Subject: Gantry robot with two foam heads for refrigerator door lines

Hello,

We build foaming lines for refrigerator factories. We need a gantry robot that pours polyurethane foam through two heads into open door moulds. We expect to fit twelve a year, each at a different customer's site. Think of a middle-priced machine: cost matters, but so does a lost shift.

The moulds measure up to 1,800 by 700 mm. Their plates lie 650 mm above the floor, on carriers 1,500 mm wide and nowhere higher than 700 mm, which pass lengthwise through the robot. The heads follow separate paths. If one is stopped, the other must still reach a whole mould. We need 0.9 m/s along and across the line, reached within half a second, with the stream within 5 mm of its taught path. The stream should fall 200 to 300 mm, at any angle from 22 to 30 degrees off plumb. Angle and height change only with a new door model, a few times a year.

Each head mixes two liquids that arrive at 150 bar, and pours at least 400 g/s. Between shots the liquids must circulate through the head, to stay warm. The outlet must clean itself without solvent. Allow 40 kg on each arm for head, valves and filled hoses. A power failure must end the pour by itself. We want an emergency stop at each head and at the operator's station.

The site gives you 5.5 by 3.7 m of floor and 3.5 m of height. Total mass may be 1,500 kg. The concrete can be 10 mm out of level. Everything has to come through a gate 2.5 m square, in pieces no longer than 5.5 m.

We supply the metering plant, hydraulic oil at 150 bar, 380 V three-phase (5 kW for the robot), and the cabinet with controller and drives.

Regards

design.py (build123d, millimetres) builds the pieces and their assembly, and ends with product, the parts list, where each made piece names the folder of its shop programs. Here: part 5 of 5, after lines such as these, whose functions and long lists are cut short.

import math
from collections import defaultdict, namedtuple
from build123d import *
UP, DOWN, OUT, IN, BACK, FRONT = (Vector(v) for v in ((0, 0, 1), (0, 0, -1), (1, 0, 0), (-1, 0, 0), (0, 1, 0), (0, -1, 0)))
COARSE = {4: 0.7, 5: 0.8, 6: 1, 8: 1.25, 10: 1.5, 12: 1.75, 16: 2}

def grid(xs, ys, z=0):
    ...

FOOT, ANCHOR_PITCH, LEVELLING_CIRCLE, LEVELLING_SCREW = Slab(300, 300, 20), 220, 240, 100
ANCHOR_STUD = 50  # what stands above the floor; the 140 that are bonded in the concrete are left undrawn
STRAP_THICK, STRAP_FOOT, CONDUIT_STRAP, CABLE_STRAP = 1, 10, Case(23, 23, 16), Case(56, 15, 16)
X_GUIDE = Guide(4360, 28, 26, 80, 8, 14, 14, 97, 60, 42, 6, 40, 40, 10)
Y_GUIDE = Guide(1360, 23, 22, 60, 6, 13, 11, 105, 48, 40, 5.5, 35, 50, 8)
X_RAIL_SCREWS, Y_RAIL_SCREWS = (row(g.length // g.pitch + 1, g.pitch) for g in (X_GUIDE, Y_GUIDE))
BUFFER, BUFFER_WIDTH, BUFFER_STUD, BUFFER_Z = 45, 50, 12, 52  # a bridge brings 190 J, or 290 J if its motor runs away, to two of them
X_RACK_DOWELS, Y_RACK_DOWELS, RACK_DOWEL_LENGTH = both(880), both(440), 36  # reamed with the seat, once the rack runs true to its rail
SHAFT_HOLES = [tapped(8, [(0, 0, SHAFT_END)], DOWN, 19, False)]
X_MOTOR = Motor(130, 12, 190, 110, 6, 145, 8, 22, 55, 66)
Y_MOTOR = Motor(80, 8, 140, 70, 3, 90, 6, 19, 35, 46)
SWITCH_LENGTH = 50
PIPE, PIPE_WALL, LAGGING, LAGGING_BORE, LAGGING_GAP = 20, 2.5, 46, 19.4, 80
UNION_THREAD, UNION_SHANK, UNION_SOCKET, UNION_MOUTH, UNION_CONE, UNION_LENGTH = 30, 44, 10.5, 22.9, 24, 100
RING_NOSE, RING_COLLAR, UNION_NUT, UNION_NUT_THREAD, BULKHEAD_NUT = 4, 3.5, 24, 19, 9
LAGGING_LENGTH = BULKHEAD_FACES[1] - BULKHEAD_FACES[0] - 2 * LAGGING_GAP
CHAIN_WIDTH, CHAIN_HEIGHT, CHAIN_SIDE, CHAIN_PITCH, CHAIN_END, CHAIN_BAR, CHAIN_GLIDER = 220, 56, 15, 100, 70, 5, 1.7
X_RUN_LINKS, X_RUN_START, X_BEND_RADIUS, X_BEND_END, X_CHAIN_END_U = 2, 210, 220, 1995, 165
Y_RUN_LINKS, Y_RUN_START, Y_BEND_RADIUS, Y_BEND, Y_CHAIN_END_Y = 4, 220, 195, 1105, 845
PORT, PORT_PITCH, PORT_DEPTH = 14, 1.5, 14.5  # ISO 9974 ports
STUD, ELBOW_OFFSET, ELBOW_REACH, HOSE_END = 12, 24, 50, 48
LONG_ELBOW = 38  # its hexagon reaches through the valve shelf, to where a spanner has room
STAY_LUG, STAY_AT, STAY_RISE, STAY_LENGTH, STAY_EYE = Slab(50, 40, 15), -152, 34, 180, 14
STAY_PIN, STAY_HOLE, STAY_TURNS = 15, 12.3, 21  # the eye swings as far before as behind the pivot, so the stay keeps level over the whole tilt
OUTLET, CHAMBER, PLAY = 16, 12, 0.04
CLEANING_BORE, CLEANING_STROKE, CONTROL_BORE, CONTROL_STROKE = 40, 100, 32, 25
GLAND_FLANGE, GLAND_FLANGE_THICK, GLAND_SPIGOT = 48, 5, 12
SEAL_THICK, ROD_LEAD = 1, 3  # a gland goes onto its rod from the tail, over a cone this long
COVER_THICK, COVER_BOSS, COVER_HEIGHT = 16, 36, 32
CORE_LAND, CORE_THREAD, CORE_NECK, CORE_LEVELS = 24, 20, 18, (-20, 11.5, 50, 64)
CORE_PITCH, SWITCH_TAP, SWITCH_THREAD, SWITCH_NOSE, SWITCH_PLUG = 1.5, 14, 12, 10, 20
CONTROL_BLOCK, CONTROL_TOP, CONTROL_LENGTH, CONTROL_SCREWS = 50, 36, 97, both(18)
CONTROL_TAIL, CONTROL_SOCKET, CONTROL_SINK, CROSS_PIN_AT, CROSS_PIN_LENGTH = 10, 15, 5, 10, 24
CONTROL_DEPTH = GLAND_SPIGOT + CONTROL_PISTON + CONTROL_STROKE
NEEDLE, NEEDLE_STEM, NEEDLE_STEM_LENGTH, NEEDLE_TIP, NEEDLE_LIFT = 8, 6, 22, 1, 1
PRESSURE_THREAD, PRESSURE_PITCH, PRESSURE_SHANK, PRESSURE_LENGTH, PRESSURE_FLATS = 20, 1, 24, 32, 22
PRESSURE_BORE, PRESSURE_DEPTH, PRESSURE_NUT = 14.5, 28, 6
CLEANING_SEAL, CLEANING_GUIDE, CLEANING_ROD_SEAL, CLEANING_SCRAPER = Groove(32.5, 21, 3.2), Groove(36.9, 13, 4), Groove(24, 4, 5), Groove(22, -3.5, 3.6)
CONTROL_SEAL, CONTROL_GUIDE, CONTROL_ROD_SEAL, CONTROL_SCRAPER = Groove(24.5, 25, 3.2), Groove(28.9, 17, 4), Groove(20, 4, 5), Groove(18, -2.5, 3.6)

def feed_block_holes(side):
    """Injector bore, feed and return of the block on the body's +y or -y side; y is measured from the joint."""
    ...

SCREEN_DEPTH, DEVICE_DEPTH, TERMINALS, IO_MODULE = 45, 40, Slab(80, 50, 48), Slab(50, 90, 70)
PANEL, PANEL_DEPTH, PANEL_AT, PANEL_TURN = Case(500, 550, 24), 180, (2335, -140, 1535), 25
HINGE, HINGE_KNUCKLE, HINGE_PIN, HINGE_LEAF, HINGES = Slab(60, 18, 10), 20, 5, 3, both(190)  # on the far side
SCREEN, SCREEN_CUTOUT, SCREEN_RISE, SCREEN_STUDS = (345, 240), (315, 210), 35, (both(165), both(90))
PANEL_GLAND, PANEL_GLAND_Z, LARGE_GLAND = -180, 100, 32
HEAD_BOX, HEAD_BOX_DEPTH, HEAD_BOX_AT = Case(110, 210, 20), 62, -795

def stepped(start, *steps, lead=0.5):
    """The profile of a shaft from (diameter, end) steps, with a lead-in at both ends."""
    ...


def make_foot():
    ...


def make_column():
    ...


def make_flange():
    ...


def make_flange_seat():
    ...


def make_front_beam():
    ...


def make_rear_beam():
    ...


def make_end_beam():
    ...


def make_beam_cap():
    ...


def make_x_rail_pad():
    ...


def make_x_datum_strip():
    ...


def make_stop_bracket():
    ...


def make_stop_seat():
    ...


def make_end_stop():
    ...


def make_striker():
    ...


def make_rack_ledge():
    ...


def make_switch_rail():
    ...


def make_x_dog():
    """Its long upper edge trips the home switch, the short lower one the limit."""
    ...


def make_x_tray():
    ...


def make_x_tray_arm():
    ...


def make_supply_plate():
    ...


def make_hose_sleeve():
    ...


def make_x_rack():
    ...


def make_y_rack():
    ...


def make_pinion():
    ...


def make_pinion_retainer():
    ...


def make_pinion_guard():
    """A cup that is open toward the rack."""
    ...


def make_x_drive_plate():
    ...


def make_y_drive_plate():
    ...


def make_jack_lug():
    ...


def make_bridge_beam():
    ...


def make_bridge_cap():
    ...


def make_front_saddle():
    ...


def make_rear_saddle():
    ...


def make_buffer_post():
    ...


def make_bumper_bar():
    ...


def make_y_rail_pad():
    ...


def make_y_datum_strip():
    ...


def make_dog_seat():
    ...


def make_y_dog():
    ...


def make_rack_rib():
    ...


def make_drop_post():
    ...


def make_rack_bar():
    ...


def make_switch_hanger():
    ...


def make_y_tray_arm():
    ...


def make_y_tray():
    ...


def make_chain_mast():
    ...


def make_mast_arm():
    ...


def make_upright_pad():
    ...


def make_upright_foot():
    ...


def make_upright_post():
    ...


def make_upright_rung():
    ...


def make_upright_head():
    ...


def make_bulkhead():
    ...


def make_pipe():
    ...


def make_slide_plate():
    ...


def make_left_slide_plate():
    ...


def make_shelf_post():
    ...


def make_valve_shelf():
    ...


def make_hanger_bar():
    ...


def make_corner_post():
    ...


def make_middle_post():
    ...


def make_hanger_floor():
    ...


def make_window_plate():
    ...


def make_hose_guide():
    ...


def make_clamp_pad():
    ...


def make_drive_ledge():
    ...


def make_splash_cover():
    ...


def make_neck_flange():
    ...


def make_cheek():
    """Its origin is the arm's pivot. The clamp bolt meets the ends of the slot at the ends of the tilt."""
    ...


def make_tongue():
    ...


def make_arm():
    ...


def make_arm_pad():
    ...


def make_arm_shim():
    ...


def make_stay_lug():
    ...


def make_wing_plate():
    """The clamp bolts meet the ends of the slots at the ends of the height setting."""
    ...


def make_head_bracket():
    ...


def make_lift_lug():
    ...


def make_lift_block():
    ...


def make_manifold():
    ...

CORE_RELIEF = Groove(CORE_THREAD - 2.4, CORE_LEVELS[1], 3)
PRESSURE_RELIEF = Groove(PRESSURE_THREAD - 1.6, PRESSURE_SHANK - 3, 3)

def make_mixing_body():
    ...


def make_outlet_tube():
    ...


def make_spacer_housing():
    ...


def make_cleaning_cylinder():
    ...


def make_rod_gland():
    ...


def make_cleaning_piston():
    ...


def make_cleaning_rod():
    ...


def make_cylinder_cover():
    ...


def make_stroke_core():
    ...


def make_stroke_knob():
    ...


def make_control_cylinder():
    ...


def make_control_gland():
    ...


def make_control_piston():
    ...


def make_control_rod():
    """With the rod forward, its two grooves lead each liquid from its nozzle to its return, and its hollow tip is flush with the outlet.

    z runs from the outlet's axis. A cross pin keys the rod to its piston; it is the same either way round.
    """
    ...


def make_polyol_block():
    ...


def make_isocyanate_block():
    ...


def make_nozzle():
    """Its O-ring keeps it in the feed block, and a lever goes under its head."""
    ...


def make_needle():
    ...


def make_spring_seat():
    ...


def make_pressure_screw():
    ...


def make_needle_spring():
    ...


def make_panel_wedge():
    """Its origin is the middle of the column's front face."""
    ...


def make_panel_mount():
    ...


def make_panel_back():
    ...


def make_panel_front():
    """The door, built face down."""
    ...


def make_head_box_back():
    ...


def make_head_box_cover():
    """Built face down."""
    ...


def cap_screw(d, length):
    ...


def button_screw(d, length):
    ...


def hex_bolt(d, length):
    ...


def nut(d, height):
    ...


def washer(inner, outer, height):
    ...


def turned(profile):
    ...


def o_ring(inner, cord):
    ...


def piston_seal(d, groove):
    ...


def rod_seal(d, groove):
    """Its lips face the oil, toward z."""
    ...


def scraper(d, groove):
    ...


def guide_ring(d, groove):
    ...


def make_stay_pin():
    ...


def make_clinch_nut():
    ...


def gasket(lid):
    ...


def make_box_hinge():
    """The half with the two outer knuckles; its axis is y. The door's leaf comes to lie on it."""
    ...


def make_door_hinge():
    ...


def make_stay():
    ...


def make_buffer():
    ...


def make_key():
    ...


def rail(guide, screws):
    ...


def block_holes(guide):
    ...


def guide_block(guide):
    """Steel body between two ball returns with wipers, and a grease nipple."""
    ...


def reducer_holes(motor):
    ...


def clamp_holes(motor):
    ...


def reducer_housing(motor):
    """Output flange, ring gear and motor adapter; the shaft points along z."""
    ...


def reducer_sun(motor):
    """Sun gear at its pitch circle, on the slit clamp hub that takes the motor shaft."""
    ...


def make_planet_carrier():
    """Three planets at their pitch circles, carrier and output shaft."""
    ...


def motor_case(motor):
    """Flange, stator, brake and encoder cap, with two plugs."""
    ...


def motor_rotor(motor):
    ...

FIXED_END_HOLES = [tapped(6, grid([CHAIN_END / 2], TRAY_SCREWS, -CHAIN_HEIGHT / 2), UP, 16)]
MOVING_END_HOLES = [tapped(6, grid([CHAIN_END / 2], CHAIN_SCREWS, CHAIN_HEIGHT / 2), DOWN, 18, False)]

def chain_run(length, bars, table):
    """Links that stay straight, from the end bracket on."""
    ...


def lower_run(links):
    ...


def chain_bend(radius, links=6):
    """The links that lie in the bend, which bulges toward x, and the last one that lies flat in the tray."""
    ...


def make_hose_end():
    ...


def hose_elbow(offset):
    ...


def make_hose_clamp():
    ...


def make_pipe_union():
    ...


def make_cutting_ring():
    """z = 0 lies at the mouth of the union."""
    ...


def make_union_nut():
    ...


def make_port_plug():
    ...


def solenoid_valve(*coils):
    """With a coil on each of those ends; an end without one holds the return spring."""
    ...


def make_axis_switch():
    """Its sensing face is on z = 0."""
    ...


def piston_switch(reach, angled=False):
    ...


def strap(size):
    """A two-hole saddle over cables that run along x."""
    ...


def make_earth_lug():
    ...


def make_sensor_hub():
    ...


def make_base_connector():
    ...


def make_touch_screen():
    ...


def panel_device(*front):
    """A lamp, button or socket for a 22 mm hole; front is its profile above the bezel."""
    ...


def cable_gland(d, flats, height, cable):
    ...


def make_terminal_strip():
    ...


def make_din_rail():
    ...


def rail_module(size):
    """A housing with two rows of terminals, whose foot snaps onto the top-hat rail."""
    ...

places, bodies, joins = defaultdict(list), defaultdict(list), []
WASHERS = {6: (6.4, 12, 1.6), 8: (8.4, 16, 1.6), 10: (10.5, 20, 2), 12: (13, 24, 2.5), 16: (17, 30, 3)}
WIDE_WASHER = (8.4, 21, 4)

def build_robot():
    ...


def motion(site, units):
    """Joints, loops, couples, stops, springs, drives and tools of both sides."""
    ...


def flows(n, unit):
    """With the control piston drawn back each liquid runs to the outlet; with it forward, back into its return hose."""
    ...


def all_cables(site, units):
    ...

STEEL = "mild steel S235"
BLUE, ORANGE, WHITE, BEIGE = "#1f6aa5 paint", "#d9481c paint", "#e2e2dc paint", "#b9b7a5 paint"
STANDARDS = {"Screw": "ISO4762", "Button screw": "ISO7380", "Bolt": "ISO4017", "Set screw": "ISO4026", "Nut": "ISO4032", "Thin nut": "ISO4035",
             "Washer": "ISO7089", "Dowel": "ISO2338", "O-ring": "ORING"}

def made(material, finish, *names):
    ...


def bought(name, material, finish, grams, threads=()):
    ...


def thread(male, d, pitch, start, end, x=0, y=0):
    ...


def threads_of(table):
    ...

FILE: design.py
def bill_of_materials():
    port, barrel = thread(True, PORT, PORT_PITCH, 0, -STUD), thread(True, 22, 1, 0, -14)
    pieces = {
        **made(STEEL, BLUE, "Foot", "Column", "Flange", "Flange seat", "Front beam", "Rear beam", "End beam", "Beam cap", "X rail pad", "Stop seat",
               "Striker", "Rack ledge", "X tray arm", "Supply plate", "Panel wedge", "Panel mount", "Bridge beam", "Bridge cap", "Front saddle",
               "Rear saddle", "Buffer post", "Y rail pad", "Dog seat", "Drop post", "Rack bar", "Switch hanger", "Y tray arm", "Chain mast", "Mast arm",
               "Upright pad", "Jack lug", "Slide plate", "Shelf post", "Valve shelf", "Hose sleeve", "X drive plate", "X tray", "Y tray",
               "Left slide plate", "X datum strip", "Y datum strip", "Stop bracket", "Bumper bar", "Rack rib"),
        **made(STEEL, ORANGE, "Hanger bar", "Corner post", "Middle post", "Hanger floor", "Window plate", "Hose guide", "Drive ledge",
               "Y drive plate", "Splash cover", "Neck flange", "Cheek", "Tongue", "Arm", "Arm pad", "Stay lug", "Wing plate", "Head bracket",
               "Clamp pad", "Lift lug", "Lift block"),
        **made(STEEL, WHITE, "Upright foot", "Upright post", "Upright rung", "Upright head", "Bulkhead"),
        **made(STEEL, "blackened steel", "End stop"),
        **made("PETG", "black plastic", "Pinion guard"),
        **made("alloy steel 42CrMo4", "zinc steel", "Stroke knob", "Pressure screw"),
        **made(STEEL, "zinc steel", "X dog", "Y dog", "Pinion retainer", "Arm shim"),
        **made(STEEL, "black paint", "Pipe"),
        **made("steel C45", "steel", "X rack", "Y rack"),
        **made("steel C45", "blackened steel", "Pinion"),
        **made("aluminium 6061-T6", "aluminium", "Switch rail"),
        **made("aluminium 7075-T6", "black anodised aluminium", "Manifold"),
        **made("alloy steel 42CrMo4", "blackened steel", "Mixing body", "Outlet tube", "Spacer housing", "Cleaning cylinder", "Cylinder cover",
               "Control cylinder", "Polyol block", "Isocyanate block"),
        **made("alloy steel 42CrMo4", "steel", "Cleaning piston", "Control piston", "Stroke core", "Cleaning rod", "Control rod"),
        **made("stainless steel 420", "stainless steel", "Nozzle", "Needle"),
        **made("phosphor bronze", "bronze", "Rod gland", "Control gland"),
        **made("stainless steel 303", "stainless steel", "Spring seat"),
        **made("spring steel", "steel", "Needle spring"),
        **made("steel DC01", BEIGE, "Panel back", "Panel front"),
        **made("steel DC01", WHITE, "Head box back", "Head box cover"),
        "Tapping screw": {"bought": "TAPPING 4.2x9.5"},
        "Clinch nut": {"bought": "CLINCH M4"},
        "Anchor": bought("bonded anchor M16 with resin capsule, 190 long, set 140 deep", "steel", "zinc steel", 75, thread(True, 16, COARSE[16], 0, -ANCHOR_STUD)),
        "Wide washer M8": bought("washer DIN 7349 8.4", "steel", "zinc steel", 9),
        "Cross pin": bought("hardened dowel pin ISO 8734 4x24", "steel", "steel", 2.4),
        "Stay pin": bought("shoulder screw ISO 7379 12x15 M10", "steel", "blackened steel", 38, thread(True, 10, COARSE[10], -STAY_PIN, -STAY_PIN - 16)),
        "Box hinge": bought("weld-on hinge 60x10 with loose pin", "steel", BEIGE, 75),
        "Door hinge": bought("weld-on hinge 60x10 with loose pin", "steel", BEIGE, 16),
        "Door gasket": bought("self-adhesive EPDM foam strip 8x6, 2.1 m", "foam", "black rubber", 15),
        "Head box gasket": bought("self-adhesive EPDM foam strip 8x6, 0.6 m", "foam", "black rubber", 4),
        "Cleaning piston seal": bought("polyurethane piston seal ISO 7425-1 40x32.5x3.2, 250 bar", "TPU", "blue plastic", 1.3),
        "Control piston seal": bought("polyurethane piston seal ISO 7425-1 32x24.5x3.2, 250 bar", "TPU", "blue plastic", 1),
        "Cleaning rod seal": bought("polyurethane U-ring ISO 5597 16x24x5, 400 bar", "TPU", "blue plastic", 1.1),
        "Control rod seal": bought("polyurethane U-ring ISO 5597 12x20x5, 400 bar", "TPU", "blue plastic", 0.9),
        "Cleaning scraper": bought("polyurethane rod scraper 16x22x3.6", "TPU", "blue plastic", 0.7),
        "Control scraper": bought("polyurethane rod scraper 12x18x3.6", "TPU", "blue plastic", 0.5),
        "Cleaning guide ring": {**bought("split PTFE guide ring ISO 10766 40x36.9x4", "PTFE", "grey plastic", 1.6), "flexible": True},
        "Control guide ring": {**bought("split PTFE guide ring ISO 10766 32x28.9x4", "PTFE", "grey plastic", 1.3), "flexible": True},
        "Key": bought("parallel key DIN 6885 A 6x6x28", "steel C45", "steel", 8),
        "Stay": bought("eye bolt DIN 444 LB M12x180", "steel", "blackened steel", 200, thread(True, 12, COARSE[12], 25, STAY_LENGTH)),
        "Buffer": bought("profile damper 50x45 with M12 stud, 22 stroke, 220 J", "TPE", "black rubber", 80, thread(True, 12, COARSE[12], 0, -BUFFER_STUD)),
        "X rail": bought("profile rail HGR30 x 4360", "bearing steel 100Cr6", "steel", 19500),
        "Y rail": bought("profile rail HGR25 x 1360", "bearing steel 100Cr6", "steel", 4370),
        "X block": bought("linear ball guide block HGL30CA", "bearing steel 100Cr6", "steel", 780, threads_of(block_holes(X_GUIDE))),
        "Y block": bought("linear ball guide block HGH25HA", "bearing steel 100Cr6", "steel", 690, threads_of(block_holes(Y_GUIDE))),
        "X chain run": bought("energy chain 190x45, fixed end with strain relief and 2 links", "PA6-GF30", "black plastic", 600, threads_of(FIXED_END_HOLES)),
        "Y chain run": bought("energy chain 190x45, fixed end with strain relief and 4 links", "PA6-GF30", "black plastic", 1200, threads_of(FIXED_END_HOLES)),
        "X chain bend": bought("energy chain 190x45, links R220", "PA6-GF30", "black plastic", 2300),
        "Y chain bend": bought("energy chain 190x45, links R195", "PA6-GF30", "black plastic", 2100),
        "Chain end": bought("energy chain 190x45, moving end with strain relief", "PA6-GF30", "black plastic", 220, threads_of(MOVING_END_HOLES)),
        "Pipe lagging": bought("pipe insulation 20 x 13", "foam", "black rubber", 160),
        "Hose end": bought("crimped hose end with sealed swivel stud ISO 9974-2 M14x1.5", "steel", "zinc steel", 100, port),
        "Hose elbow": bought("crimped hose elbow with sealed swivel stud ISO 9974-2 M14x1.5", "steel", "zinc steel", 150, port),
        "Long hose elbow": bought("crimped hose elbow with long sealed swivel stud ISO 9974-2 M14x1.5", "steel", "zinc steel", 175, port),
        "Hose clamp": bought("twin clamp DIN 3015-3, 2 x 22", "PP", "white plastic", 40),
        "Pipe union": bought("bulkhead union ISO 8434-1 20S with hose end", "steel", "zinc steel", 560, thread(True, UNION_THREAD, 2, 0, -UNION_SHANK)),
        "Union nut": bought("union nut ISO 8434-1 20S", "steel", "zinc steel", 100, thread(False, UNION_THREAD, 2, 0, UNION_NUT_THREAD)),
        "Cutting ring": bought("cutting ring ISO 8434-1 20S", "steel", "zinc steel", 7),
        "Bulkhead nut": bought("bulkhead lock nut M30x2", "steel", "zinc steel", 50, thread(False, UNION_THREAD, 2, 0, BULKHEAD_NUT)),
        "Port plug": bought("sealed screw plug ISO 9974-4 M14x1.5", "steel", "zinc steel", 18, port),
        "Solenoid valve": bought("4/2 solenoid valve ISO 4401-03, spring return to P-A and B-T, 315 bar, 24 V 30 W", "cast iron", "black paint", 1500),
        "Detented valve": bought("4/2 solenoid valve ISO 4401-03, two coils, detent and hand override, 315 bar, 24 V 30 W", "cast iron", "black paint", 1950),
        "Axis switch": bought("proximity sensor M12x1, range 4 mm, 24 V PNP", "brass", "nickel", 30, thread(True, 12, 1, 0, SWITCH_LENGTH - 6)),
        "Gap switch": bought("diffuse optical sensor M12x1, range 300 mm, 24 V PNP", "brass", "nickel", 30, thread(True, 12, 1, 0, SWITCH_LENGTH - 6)),
        "Bonded seal M6": bought("bonded sealing washer 6.7x10x1", "steel", "zinc steel", 0.3),
        "Bonded seal M8": bought("bonded sealing washer 8.7x13x1", "steel", "zinc steel", 0.5),
        "Core nut": bought("thin lock nut ISO 8675 M20x1.5", "steel", "zinc steel", 35, thread(False, CORE_THREAD, CORE_PITCH, 0, 10)),
        "Pressure nut": bought("thin lock nut M20x1", "steel", "zinc steel", 22, thread(False, PRESSURE_THREAD, PRESSURE_PITCH, 0, PRESSURE_NUT)),
        "Earth lug": bought("earth ring terminal M6", "copper", "tin", 4),
        "Cable strap": bought("two-hole strap 56x15", "steel", "zinc steel", 15),
        "Conduit strap": bought("two-hole strap 23", "steel", "zinc steel", 12),
        "Cleaning switch": bought("proximity sensor M12x1, long sealed nose, 500 bar, 24 V PNP", "stainless steel", "stainless steel", 60, thread(True, 12, 1, 0, -SWITCH_THREAD)),
        "Control switch": bought("proximity sensor M12x1, short sealed nose, angled plug, 500 bar, 24 V PNP", "stainless steel", "stainless steel", 30, thread(True, 12, 1, 0, -SWITCH_THREAD)),
        "Sensor hub": bought("field bus I/O box IP67 with ten M12 plugs, 24 V 4 A", "PA6", "black plastic", 200),
        "Base connector": bought("heavy-duty modular connector, 400 V 40 A", "aluminium", "grey paint", 450),
        "Touch screen": bought("touch panel 15 inch, 24 V 20 W", "ABS", "#9db8b0 plastic", 2700, [t for x, y, _ in grid(*SCREEN_STUDS) for t in thread(True, 4, COARSE[4], 0, -10, x, y)]),
        "Red lamp": bought("pilot light 22 mm, red, 24 V", "PC", "red plastic", 25, barrel),
        "Green lamp": bought("pilot light 22 mm, green, 24 V", "PC", "green plastic", 25, barrel),
        "Push button": bought("push button 22 mm, black, 24 V", "PA6", "black plastic", 30, barrel),
        "Shot button": bought("push button 22 mm, white, 24 V", "PA6", "white plastic", 30, barrel),
        "Stop button": bought("emergency stop button 22 mm, two channels, 24 V", "PA6", "red plastic", 50, barrel),
        "Service socket": bought("panel socket 22 mm with cap", "PA6", "black plastic", 25, barrel),
        "Panel nut": bought("panel nut M22x1", "PA6", "black plastic", 3, thread(False, 22, 1, 0, 6)),
        "Gland M12": bought("cable gland M12x1.5", "PA6", "white plastic", 5, thread(True, 12, 1.5, 0, -8)),
        "Gland nut M12": bought("gland nut M12x1.5", "PA6", "white plastic", 1, thread(False, 12, 1.5, 0, 4)),
        "Gland M32": bought("conduit gland M32x1.5", "PA6", "black plastic", 60, thread(True, LARGE_GLAND, 1.5, 0, -8)),
        "Gland nut M32": bought("gland nut M32x1.5", "PA6", "black plastic", 4, thread(False, LARGE_GLAND, 1.5, 0, 5)),
        "DIN rail": bought("top-hat rail 35x7.5 x 300", "steel", "zinc steel", 105),
        "Terminal row": bought("terminal blocks, 8 ways, with rail clips", "PA6", "grey plastic", 120),
        "Terminal strip": bought("two-level terminal strip, 6 ways, with screw flanges", "PA6", "grey plastic", 40),
        "IO module": bought("field bus I/O module with rail clip, 24 V", "PC", "grey plastic", 160),
    }
    for axis, motor, servo, case, rotor, housing in (("X", X_MOTOR, "1.5 kW 4.8 Nm", 6000, 1800, 2900), ("Y", Y_MOTOR, "750 W 2.4 Nm", 2700, 700, 2300)):
        servo = f"AC servo motor 380 V {servo} 3000 rpm with brake, 17 bit encoder and thermal protector"
        reducer = f"planetary reducer 10:1, frame 90, for a {motor.square} flange"
        pieces |= {f"{axis} motor": bought(servo, "aluminium", "black paint", case),
                   f"{axis} rotor": bought(servo, "steel", "steel", rotor),
                   f"{axis} reducer": bought(reducer, "steel", "aluminium", housing, threads_of(reducer_holes(motor))),
                   f"{axis} sun gear": bought(reducer, "steel", "steel", 300, threads_of(clamp_holes(motor))),
                   f"{axis} planet carrier": bought(reducer, "steel", "steel", 1000, threads_of(SHAFT_HOLES))}
    for name in places:
        kind, _, size = name.rpartition(" ")
        if kind in STANDARDS:
            pieces[name] = {"bought": f"{STANDARDS[kind]} {size}", **({"material": "rubber FKM"} if kind == "O-ring" else {})}
    pieces["Stroke core"]["threads"] = thread(True, CORE_THREAD, CORE_PITCH, CORE_RELIEF.start + CORE_RELIEF.width, CORE_LEVELS[2])
    pieces["Pressure screw"]["threads"] = thread(True, PRESSURE_THREAD, PRESSURE_PITCH, 0, PRESSURE_RELIEF.start)
    pieces["Cylinder cover"]["threads"] = thread(False, CORE_THREAD, CORE_PITCH, GLAND_SPIGOT, COVER_HEIGHT)
    for name, side in (("Polyol block", 1), ("Isocyanate block", -1)):
        pieces[name]["threads"] = threads_of(feed_block_holes(side))
    return pieces


def copies(name, shape):
    return [place * shape for place in places[name]]


def pose(x1, x2, y1, y2, seconds):
    return {"move": {"x1": x1, "x2": x2, "y1": y1, "y2": y2}, "seconds": seconds}


def pour(*sweep):
    """Both heads open, sweep over the mould, shut off and wipe their outlets."""
    def heads(clean, lift, shot, seconds):
        strokes = {"clean": clean, "polyol needle": lift, "isocyanate needle": lift, "shot": shot}
        return {"move": {f"{name} {n}": stroke for name, stroke in strokes.items() for n in (1, 2)}, "seconds": seconds}

    ready = (CLEANING_STROKE, NEEDLE_LIFT)
    return [heads(*ready, 0, 0.4), heads(*ready, CONTROL_STROKE, 0.2), *sweep, heads(*ready, 0, 0.2), heads(0, 0, 0, 0.4)]


if __name__ == "__main__":
    site, units = build_robot()
    assembly = Compound(children=[
        *copies("Foot", make_foot()),  # Foot
        *copies("Column", make_column()),  # Column
        *copies("Flange", make_flange()),  # Flange
        *copies("Flange seat", make_flange_seat()),  # Flange seat
        *copies("Front beam", make_front_beam()),  # Front beam
        *copies("Rear beam", make_rear_beam()),  # Rear beam
        *copies("End beam", make_end_beam()),  # End beam
        *copies("Beam cap", make_beam_cap()),  # Beam cap
        *copies("X rail pad", make_x_rail_pad()),  # X rail pad
        *copies("X datum strip", make_x_datum_strip()),  # X datum strip
        *copies("Stop bracket", make_stop_bracket()),  # Stop bracket
        *copies("Stop seat", make_stop_seat()),  # Stop seat
        *copies("Striker", make_striker()),  # Striker
        *copies("Rack ledge", make_rack_ledge()),  # Rack ledge
        *copies("X tray arm", make_x_tray_arm()),  # X tray arm
        *copies("Supply plate", make_supply_plate()),  # Supply plate
        *copies("Panel wedge", make_panel_wedge()),  # Panel wedge
        *copies("Panel mount", make_panel_mount()),  # Panel mount
        *copies("Bridge beam", make_bridge_beam()),  # Bridge beam
        *copies("Bridge cap", make_bridge_cap()),  # Bridge cap
        *copies("Front saddle", make_front_saddle()),  # Front saddle
        *copies("Rear saddle", make_rear_saddle()),  # Rear saddle
        *copies("Buffer post", make_buffer_post()),  # Buffer post
        *copies("Y rail pad", make_y_rail_pad()),  # Y rail pad
        *copies("Y datum strip", make_y_datum_strip()),  # Y datum strip
        *copies("Bumper bar", make_bumper_bar()),  # Bumper bar
        *copies("Dog seat", make_dog_seat()),  # Dog seat
        *copies("Y dog", make_y_dog()),  # Y dog
        *copies("Drop post", make_drop_post()),  # Drop post
        *copies("Rack rib", make_rack_rib()),  # Rack rib
        *copies("Rack bar", make_rack_bar()),  # Rack bar
        *copies("Switch hanger", make_switch_hanger()),  # Switch hanger

        *copies("Y tray arm", make_y_tray_arm()),  # Y tray arm
        *copies("Chain mast", make_chain_mast()),  # Chain mast
        *copies("Mast arm", make_mast_arm()),  # Mast arm
        *copies("Upright pad", make_upright_pad()),  # Upright pad
        *copies("Jack lug", make_jack_lug()),  # Jack lug
        *copies("Slide plate", make_slide_plate()),  # Slide plate
        *copies("Left slide plate", make_left_slide_plate()),  # Left slide plate
        *copies("Shelf post", make_shelf_post()),  # Shelf post
        *copies("Valve shelf", make_valve_shelf()),  # Valve shelf
        *copies("Hose sleeve", make_hose_sleeve()),  # Hose sleeve
        *copies("X drive plate", make_x_drive_plate()),  # X drive plate
        *copies("X tray", make_x_tray()),  # X tray
        *copies("Y tray", make_y_tray()),  # Y tray
        *copies("Hanger bar", make_hanger_bar()),  # Hanger bar
        *copies("Corner post", make_corner_post()),  # Corner post
        *copies("Middle post", make_middle_post()),  # Middle post
        *copies("Hanger floor", make_hanger_floor()),  # Hanger floor
        *copies("Window plate", make_window_plate()),  # Window plate
        *copies("Hose guide", make_hose_guide()),  # Hose guide
        *copies("Clamp pad", make_clamp_pad()),  # Clamp pad
        *copies("Drive ledge", make_drive_ledge()),  # Drive ledge
        *copies("Y drive plate", make_y_drive_plate()),  # Y drive plate
        *copies("Splash cover", make_splash_cover()),  # Splash cover
        *copies("Neck flange", make_neck_flange()),  # Neck flange
        *copies("Cheek", make_cheek()),  # Cheek
        *copies("Tongue", make_tongue()),  # Tongue
        *copies("Arm", make_arm()),  # Arm
        *copies("Arm pad", make_arm_pad()),  # Arm pad
        *copies("Stay lug", make_stay_lug()),  # Stay lug
        *copies("Wing plate", make_wing_plate()),  # Wing plate
        *copies("Head bracket", make_head_bracket()),  # Head bracket
        *copies("Lift lug", make_lift_lug()),  # Lift lug
        *copies("Lift block", make_lift_block()),  # Lift block
        *copies("Upright foot", make_upright_foot()),  # Upright foot
        *copies("Upright post", make_upright_post()),  # Upright post
        *copies("Upright rung", make_upright_rung()),  # Upright rung
        *copies("Upright head", make_upright_head()),  # Upright head
        *copies("Bulkhead", make_bulkhead()),  # Bulkhead
        *copies("End stop", make_end_stop()),  # End stop
        *copies("Pinion guard", make_pinion_guard()),  # Pinion guard
        *copies("Stroke knob", make_stroke_knob()),  # Stroke knob
        *copies("X dog", make_x_dog()),  # X dog
        *copies("Pinion retainer", make_pinion_retainer()),  # Pinion retainer
        *copies("Arm shim", make_arm_shim()),  # Arm shim
        *copies("Pipe", make_pipe()),  # Pipe
        *copies("X rack", make_x_rack()),  # X rack
        *copies("Y rack", make_y_rack()),  # Y rack
        *copies("Pinion", make_pinion()),  # Pinion
        *copies("Switch rail", make_switch_rail()),  # Switch rail
        *copies("Manifold", make_manifold()),  # Manifold
        *copies("Mixing body", make_mixing_body()),  # Mixing body
        *copies("Outlet tube", make_outlet_tube()),  # Outlet tube
        *copies("Spacer housing", make_spacer_housing()),  # Spacer housing
        *copies("Cleaning cylinder", make_cleaning_cylinder()),  # Cleaning cylinder
        *copies("Cylinder cover", make_cylinder_cover()),  # Cylinder cover
        *copies("Control cylinder", make_control_cylinder()),  # Control cylinder
        *copies("Polyol block", make_polyol_block()),  # Polyol block
        *copies("Isocyanate block", make_isocyanate_block()),  # Isocyanate block
        *copies("Cleaning piston", make_cleaning_piston()),  # Cleaning piston
        *copies("Control piston", make_control_piston()),  # Control piston
        *copies("Stroke core", make_stroke_core()),  # Stroke core
        *copies("Cleaning rod", make_cleaning_rod()),  # Cleaning rod
        *copies("Control rod", make_control_rod()),  # Control rod
        *copies("Needle", make_needle()),  # Needle
        *copies("Rod gland", make_rod_gland()),  # Rod gland
        *copies("Control gland", make_control_gland()),  # Control gland
        *copies("Nozzle", make_nozzle()),  # Nozzle
        *copies("Spring seat", make_spring_seat()),  # Spring seat
        *copies("Pressure screw", make_pressure_screw()),  # Pressure screw
        *copies("Needle spring", make_needle_spring()),  # Needle spring
        *copies("Panel back", make_panel_back()),  # Panel back
        *copies("Panel front", make_panel_front()),  # Panel front
        *copies("Head box back", make_head_box_back()),  # Head box back
        *copies("Head box cover", make_head_box_cover()),  # Head box cover
        *copies("Screw M4x30", cap_screw(4, 30)),  # Screw M4x30
        *copies("Screw M5x16", cap_screw(5, 16)),  # Screw M5x16
        *copies("Screw M5x20", cap_screw(5, 20)),  # Screw M5x20
        *copies("Screw M5x50", cap_screw(5, 50)),  # Screw M5x50
        *copies("Screw M5x65", cap_screw(5, 65)),  # Screw M5x65
        *copies("Screw M6x8", cap_screw(6, 8)),  # Screw M6x8
        *copies("Screw M6x20", cap_screw(6, 20)),  # Screw M6x20
        *copies("Screw M6x25", cap_screw(6, 25)),  # Screw M6x25
        *copies("Screw M6x65", cap_screw(6, 65)),  # Screw M6x65
        *copies("Screw M6x110", cap_screw(6, 110)),  # Screw M6x110
        *copies("Screw M8x12", cap_screw(8, 12)),  # Screw M8x12
        *copies("Screw M8x16", cap_screw(8, 16)),  # Screw M8x16
        *copies("Screw M8x20", cap_screw(8, 20)),  # Screw M8x20
        *copies("Screw M8x25", cap_screw(8, 25)),  # Screw M8x25
        *copies("Screw M8x30", cap_screw(8, 30)),  # Screw M8x30
        *copies("Screw M8x40", cap_screw(8, 40)),  # Screw M8x40
        *copies("Screw M8x160", cap_screw(8, 160)),  # Screw M8x160
        *copies("Screw M10x30", cap_screw(10, 30)),  # Screw M10x30
        *copies("Screw M10x70", cap_screw(10, 70)),  # Screw M10x70
        *copies("Screw M12x30", cap_screw(12, 30)),  # Screw M12x30
        *copies("Button screw M4x6", button_screw(4, 6)),  # Button screw M4x6
        *copies("Button screw M4x8", button_screw(4, 8)),  # Button screw M4x8
        *copies("Button screw M5x10", button_screw(5, 10)),  # Button screw M5x10
        *copies("Button screw M5x12", button_screw(5, 12)),  # Button screw M5x12
        *copies("Button screw M6x10", button_screw(6, 10)),  # Button screw M6x10
        *copies("Button screw M6x16", button_screw(6, 16)),  # Button screw M6x16
        *copies("Button screw M6x35", button_screw(6, 35)),  # Button screw M6x35
        *copies("Bolt M6x30", hex_bolt(6, 30)),  # Bolt M6x30
        *copies("Bolt M8x25", hex_bolt(8, 25)),  # Bolt M8x25
        *copies("Bolt M8x45", hex_bolt(8, 45)),  # Bolt M8x45
        *copies("Bolt M10x25", hex_bolt(10, 25)),  # Bolt M10x25
        *copies("Bolt M10x180", hex_bolt(10, 180)),  # Bolt M10x180
        *copies("Bolt M12x30", hex_bolt(12, 30)),  # Bolt M12x30
        *copies("Bolt M16x35", hex_bolt(16, 35)),  # Bolt M16x35
        *copies("Bolt M16x100", hex_bolt(16, LEVELLING_SCREW)),  # Bolt M16x100
        *copies("O-ring 3.5x1.5", o_ring(3.5, 1.5)),  # O-ring 3.5x1.5
        *copies("O-ring 6x2", o_ring(6, 2)),  # O-ring 6x2
        *copies("O-ring 13x1.5", o_ring(13, 1.5)),  # O-ring 13x1.5
        *copies("O-ring 18x2", o_ring(18, 2)),  # O-ring 18x2
        *copies("O-ring 20x2.5", o_ring(20, 2.5)),  # O-ring 20x2.5
        *copies("O-ring 30x2.5", o_ring(30, 2.5)),  # O-ring 30x2.5
        *copies("O-ring 35x3", o_ring(35, 3)),  # O-ring 35x3
        *copies("O-ring 37x3", o_ring(37, 3)),  # O-ring 37x3
        *copies("Cleaning piston seal", piston_seal(CLEANING_BORE, CLEANING_SEAL)),  # Cleaning piston seal
        *copies("Cleaning guide ring", guide_ring(CLEANING_BORE, CLEANING_GUIDE)),  # Cleaning guide ring
        *copies("Cleaning rod seal", rod_seal(OUTLET, CLEANING_ROD_SEAL)),  # Cleaning rod seal
        *copies("Cleaning scraper", scraper(OUTLET, CLEANING_SCRAPER)),  # Cleaning scraper
        *copies("Control piston seal", piston_seal(CONTROL_BORE, CONTROL_SEAL)),  # Control piston seal
        *copies("Control guide ring", guide_ring(CONTROL_BORE, CONTROL_GUIDE)),  # Control guide ring
        *copies("Control rod seal", rod_seal(CHAMBER, CONTROL_ROD_SEAL)),  # Control rod seal
        *copies("Control scraper", scraper(CHAMBER, CONTROL_SCRAPER)),  # Control scraper
        *copies("Washer M6", washer(*WASHERS[6])),  # Washer M6
        *copies("Washer M8", washer(*WASHERS[8])),  # Washer M8
        *copies("Washer M10", washer(*WASHERS[10])),  # Washer M10
        *copies("Washer M12", washer(*WASHERS[12])),  # Washer M12
        *copies("Washer M16", washer(*WASHERS[16])),  # Washer M16
        *copies("Wide washer M8", washer(*WIDE_WASHER)),  # Wide washer M8
        *copies("Clinch nut", make_clinch_nut()),  # Clinch nut
        *copies("Nut M4", nut(4, 3.2)),  # Nut M4
        *copies("Nut M6", nut(6, 5.2)),  # Nut M6
        *copies("Nut M12", nut(12, 10.8)),  # Nut M12
        *copies("Nut M16", nut(16, 14.8)),  # Nut M16
        *copies("Thin nut M10", nut(10, 5)),  # Thin nut M10
        *copies("Thin nut M12x1", nut(12, 6)),  # Thin nut M12x1
        *copies("Dowel 10x30", turned(stepped(0, (10, 30), lead=1))),  # Dowel 10x30
        *copies("Dowel 4x40", turned(stepped(0, (4, 40), lead=0.4))),  # Dowel 4x40
        *copies("Dowel 5x60", turned(stepped(0, (HINGE_PIN, HINGE.length)))),  # Dowel 5x60
        *copies("Dowel 6x36", turned(stepped(0, (6, RACK_DOWEL_LENGTH), lead=0.6))),  # Dowel 6x36
        *copies("Cross pin", turned(stepped(0, (4, CROSS_PIN_LENGTH), lead=0.4))),  # Cross pin
        *copies("Set screw M5x12", turned(stepped(-12, (5, 0)))),  # Set screw M5x12
        *copies("Tapping screw", turned([(0.8, -9.5), (4.2, -6), (4.2, 0), (8, 0), (8, 2), (5.2, 3.5)])),  # Tapping screw
        *copies("Anchor", turned(stepped(-ANCHOR_STUD, (16, 0)))),  # Anchor
        *copies("Key", make_key()),  # Key
        *copies("Stay", make_stay()),  # Stay
        *copies("Stay pin", make_stay_pin()),  # Stay pin
        *copies("Box hinge", make_box_hinge()),  # Box hinge
        *copies("Door hinge", make_door_hinge()),  # Door hinge
        *copies("Door gasket", gasket(PANEL)),  # Door gasket
        *copies("Head box gasket", gasket(HEAD_BOX)),  # Head box gasket
        *copies("Buffer", make_buffer()),  # Buffer
        *copies("Bonded seal M6", washer(6.7, 10, SEAL_THICK)),  # Bonded seal M6
        *copies("Bonded seal M8", washer(8.7, 13, SEAL_THICK)),  # Bonded seal M8
        *copies("Core nut", nut(CORE_THREAD, 10)),  # Core nut
        *copies("Pressure nut", nut(PRESSURE_THREAD, PRESSURE_NUT)),  # Pressure nut
        *copies("Earth lug", make_earth_lug()),  # Earth lug
        *copies("Cable strap", strap(CABLE_STRAP)),  # Cable strap
        *copies("Conduit strap", strap(CONDUIT_STRAP)),  # Conduit strap
        *copies("Gap switch", make_axis_switch()),  # Gap switch
        *copies("X rail", rail(X_GUIDE, X_RAIL_SCREWS)),  # X rail
        *copies("Y rail", rail(Y_GUIDE, Y_RAIL_SCREWS)),  # Y rail
        *copies("X block", guide_block(X_GUIDE)),  # X block
        *copies("Y block", guide_block(Y_GUIDE)),  # Y block
        *copies("X reducer", reducer_housing(X_MOTOR)),  # X reducer
        *copies("X sun gear", reducer_sun(X_MOTOR)),  # X sun gear
        *copies("X planet carrier", make_planet_carrier()),  # X planet carrier
        *copies("X motor", motor_case(X_MOTOR)),  # X motor
        *copies("X rotor", motor_rotor(X_MOTOR)),  # X rotor
        *copies("X chain run", lower_run(X_RUN_LINKS)),  # X chain run
        *copies("X chain bend", chain_bend(X_BEND_RADIUS)),  # X chain bend
        *copies("Y reducer", reducer_housing(Y_MOTOR)),  # Y reducer
        *copies("Y sun gear", reducer_sun(Y_MOTOR)),  # Y sun gear
        *copies("Y planet carrier", make_planet_carrier()),  # Y planet carrier
        *copies("Y motor", motor_case(Y_MOTOR)),  # Y motor
        *copies("Y rotor", motor_rotor(Y_MOTOR)),  # Y rotor
        *copies("Y chain run", lower_run(Y_RUN_LINKS)),  # Y chain run
        *copies("Y chain bend", chain_bend(Y_BEND_RADIUS)),  # Y chain bend
        *copies("Chain end", chain_run(CHAIN_END, [CHAIN_END - 10], MOVING_END_HOLES)),  # Chain end
        *copies("Pipe lagging", washer(LAGGING_BORE, LAGGING, LAGGING_LENGTH)),  # Pipe lagging
        *copies("Hose end", make_hose_end()),  # Hose end
        *copies("Hose elbow", hose_elbow(ELBOW_OFFSET)),  # Hose elbow
        *copies("Long hose elbow", hose_elbow(LONG_ELBOW)),  # Long hose elbow
        *copies("Hose clamp", make_hose_clamp()),  # Hose clamp
        *copies("Pipe union", make_pipe_union()),  # Pipe union
        *copies("Union nut", make_union_nut()),  # Union nut
        *copies("Cutting ring", make_cutting_ring()),  # Cutting ring
        *copies("Port plug", make_port_plug()),  # Port plug
        *copies("Solenoid valve", solenoid_valve(FRONT)),  # Solenoid valve
        *copies("Detented valve", solenoid_valve(FRONT, BACK)),  # Detented valve
        *copies("Axis switch", make_axis_switch()),  # Axis switch
        *copies("Sensor hub", make_sensor_hub()),  # Sensor hub
        *copies("Base connector", make_base_connector()),  # Base connector
        *copies("Touch screen", make_touch_screen()),  # Touch screen
        *copies("Terminal strip", make_terminal_strip()),  # Terminal strip
        *copies("DIN rail", make_din_rail()),  # DIN rail
        *copies("Cleaning switch", piston_switch(CORE_LEVELS[3] - CORE_LEVELS[0] - 0.5)),  # Cleaning switch
        *copies("Control switch", piston_switch(CONTROL_LENGTH - CONTROL_DEPTH - 0.5, angled=True)),  # Control switch
        *copies("Red lamp", panel_device((28, 12), (18, 16))),  # Red lamp
        *copies("Green lamp", panel_device((28, 12), (18, 16))),  # Green lamp
        *copies("Push button", panel_device((28, 10), (23, 10), (23, 12))),  # Push button
        *copies("Shot button", panel_device((28, 10), (23, 10), (23, 12))),  # Shot button
        *copies("Stop button", panel_device((22, 10), (22, 18), (40, 18), (40, 26), (28, 32))),  # Stop button
        *copies("Service socket", panel_device((28, 4), (28, 10))),  # Service socket
        *copies("Panel nut", nut(22, 6)),  # Panel nut
        *copies("Bulkhead nut", nut(UNION_THREAD, BULKHEAD_NUT)),  # Bulkhead nut
        *copies("Gland M12", cable_gland(12, 15, 22, 6)),  # Gland M12
        *copies("Gland nut M12", nut(12, 4)),  # Gland nut M12
        *copies("Gland M32", cable_gland(LARGE_GLAND, 50, 50, 24)),  # Gland M32
        *copies("Gland nut M32", nut(LARGE_GLAND, 5)),  # Gland nut M32
        *copies("Terminal row", rail_module(TERMINALS)),  # Terminal row
        *copies("IO module", rail_module(IO_MODULE)),  # IO module
    ])

    product = {
        "name": "Twin-head foam pouring gantry robot",
        "yearly": 12,
        "pieces": bill_of_materials(),
        "bodies": bodies,
        # Socket screws are class 12.9 and bolts 10.9; those in steel go in with medium thread locker, except settings and earth screws.
        # Clamped faces are masked from the paint.
        "joins": joins,  # welds are MAG fillets, stitched along the pads; the boxes are TIG welded
        **motion(site, units),
        # The main cabinet (PLC, four servo drives, safety relay, 24 V supply) stands apart and feeds the two base connectors.
        # It holds the isolator, a breaker for each drive (10 A for X, 6 A for Y) and a fuse for each 24 V branch.
        # Earth, 6 mm2: from each base connector to the portal, and through the chains to bridge and slide.
        # 380 V, drives X1 and X2: 5 A, 15 A peak; 4 x 1.5 mm2 with a brake pair, through the X chain to the motor's power plug.
        # 380 V, drives Y1 and Y2: 2.6 A, 8 A peak; the same cable, through the X and Y chains into the hanger.
        # 24 V, 1 A from each drive's brake output; 5 V, 0.2 A from its encoder input, by the 7 mm cable beside the power cable.
        # 24 V, 4 A with field bus to each bridge hub (home, limit and gap switch), and on to the slide hub, which has a port for each of:
        # home, two limits, three 30 W coils (two at a time), two piston switches, and the pair of shot buttons.
        # The gap switches slow both bridges once their buffers are 200 apart.
        # 24 V, 2 A with field bus by the conduit to the operator box: touch screen, and lamps and buttons on its I/O module.
        # Stop, 24 V, 0.1 A: each head's button has its own 4 x 0.75 mm2 cable, two cores a channel, through both chains to the base connector,
        # past the hubs; the operator's has four cores in the conduit. All three lie in series on the safety relay,
        # which drops the shot valves and metering pumps, brakes the axes and removes their torque.
        # Without 24 V or bus the shot valve springs back and shuts the chamber, while the detented valve keeps the cleaning rod where it is.
        # That rod is only sent down 0.15 s after the control piston has left its switch.
        "cables": all_cables(site, units),
        "order": site.steps,
        "show": [pose(-1100, -850, -520, -520, 1.6), *pour(pose(-350, -100, 260, 260, 1.3), pose(400, 650, -450, -450, 1.3)), pose(0, 0, 0, 0, 1.1)],
        "stands": False,
        "mounted": [name for name in bodies["portal"] if name.startswith(("Foot", "Anchor"))],
        "spec": {"grams": 1250000,
                 "volts": 380, "watts": 5000, "flows": flows(1, units[1])},
    }
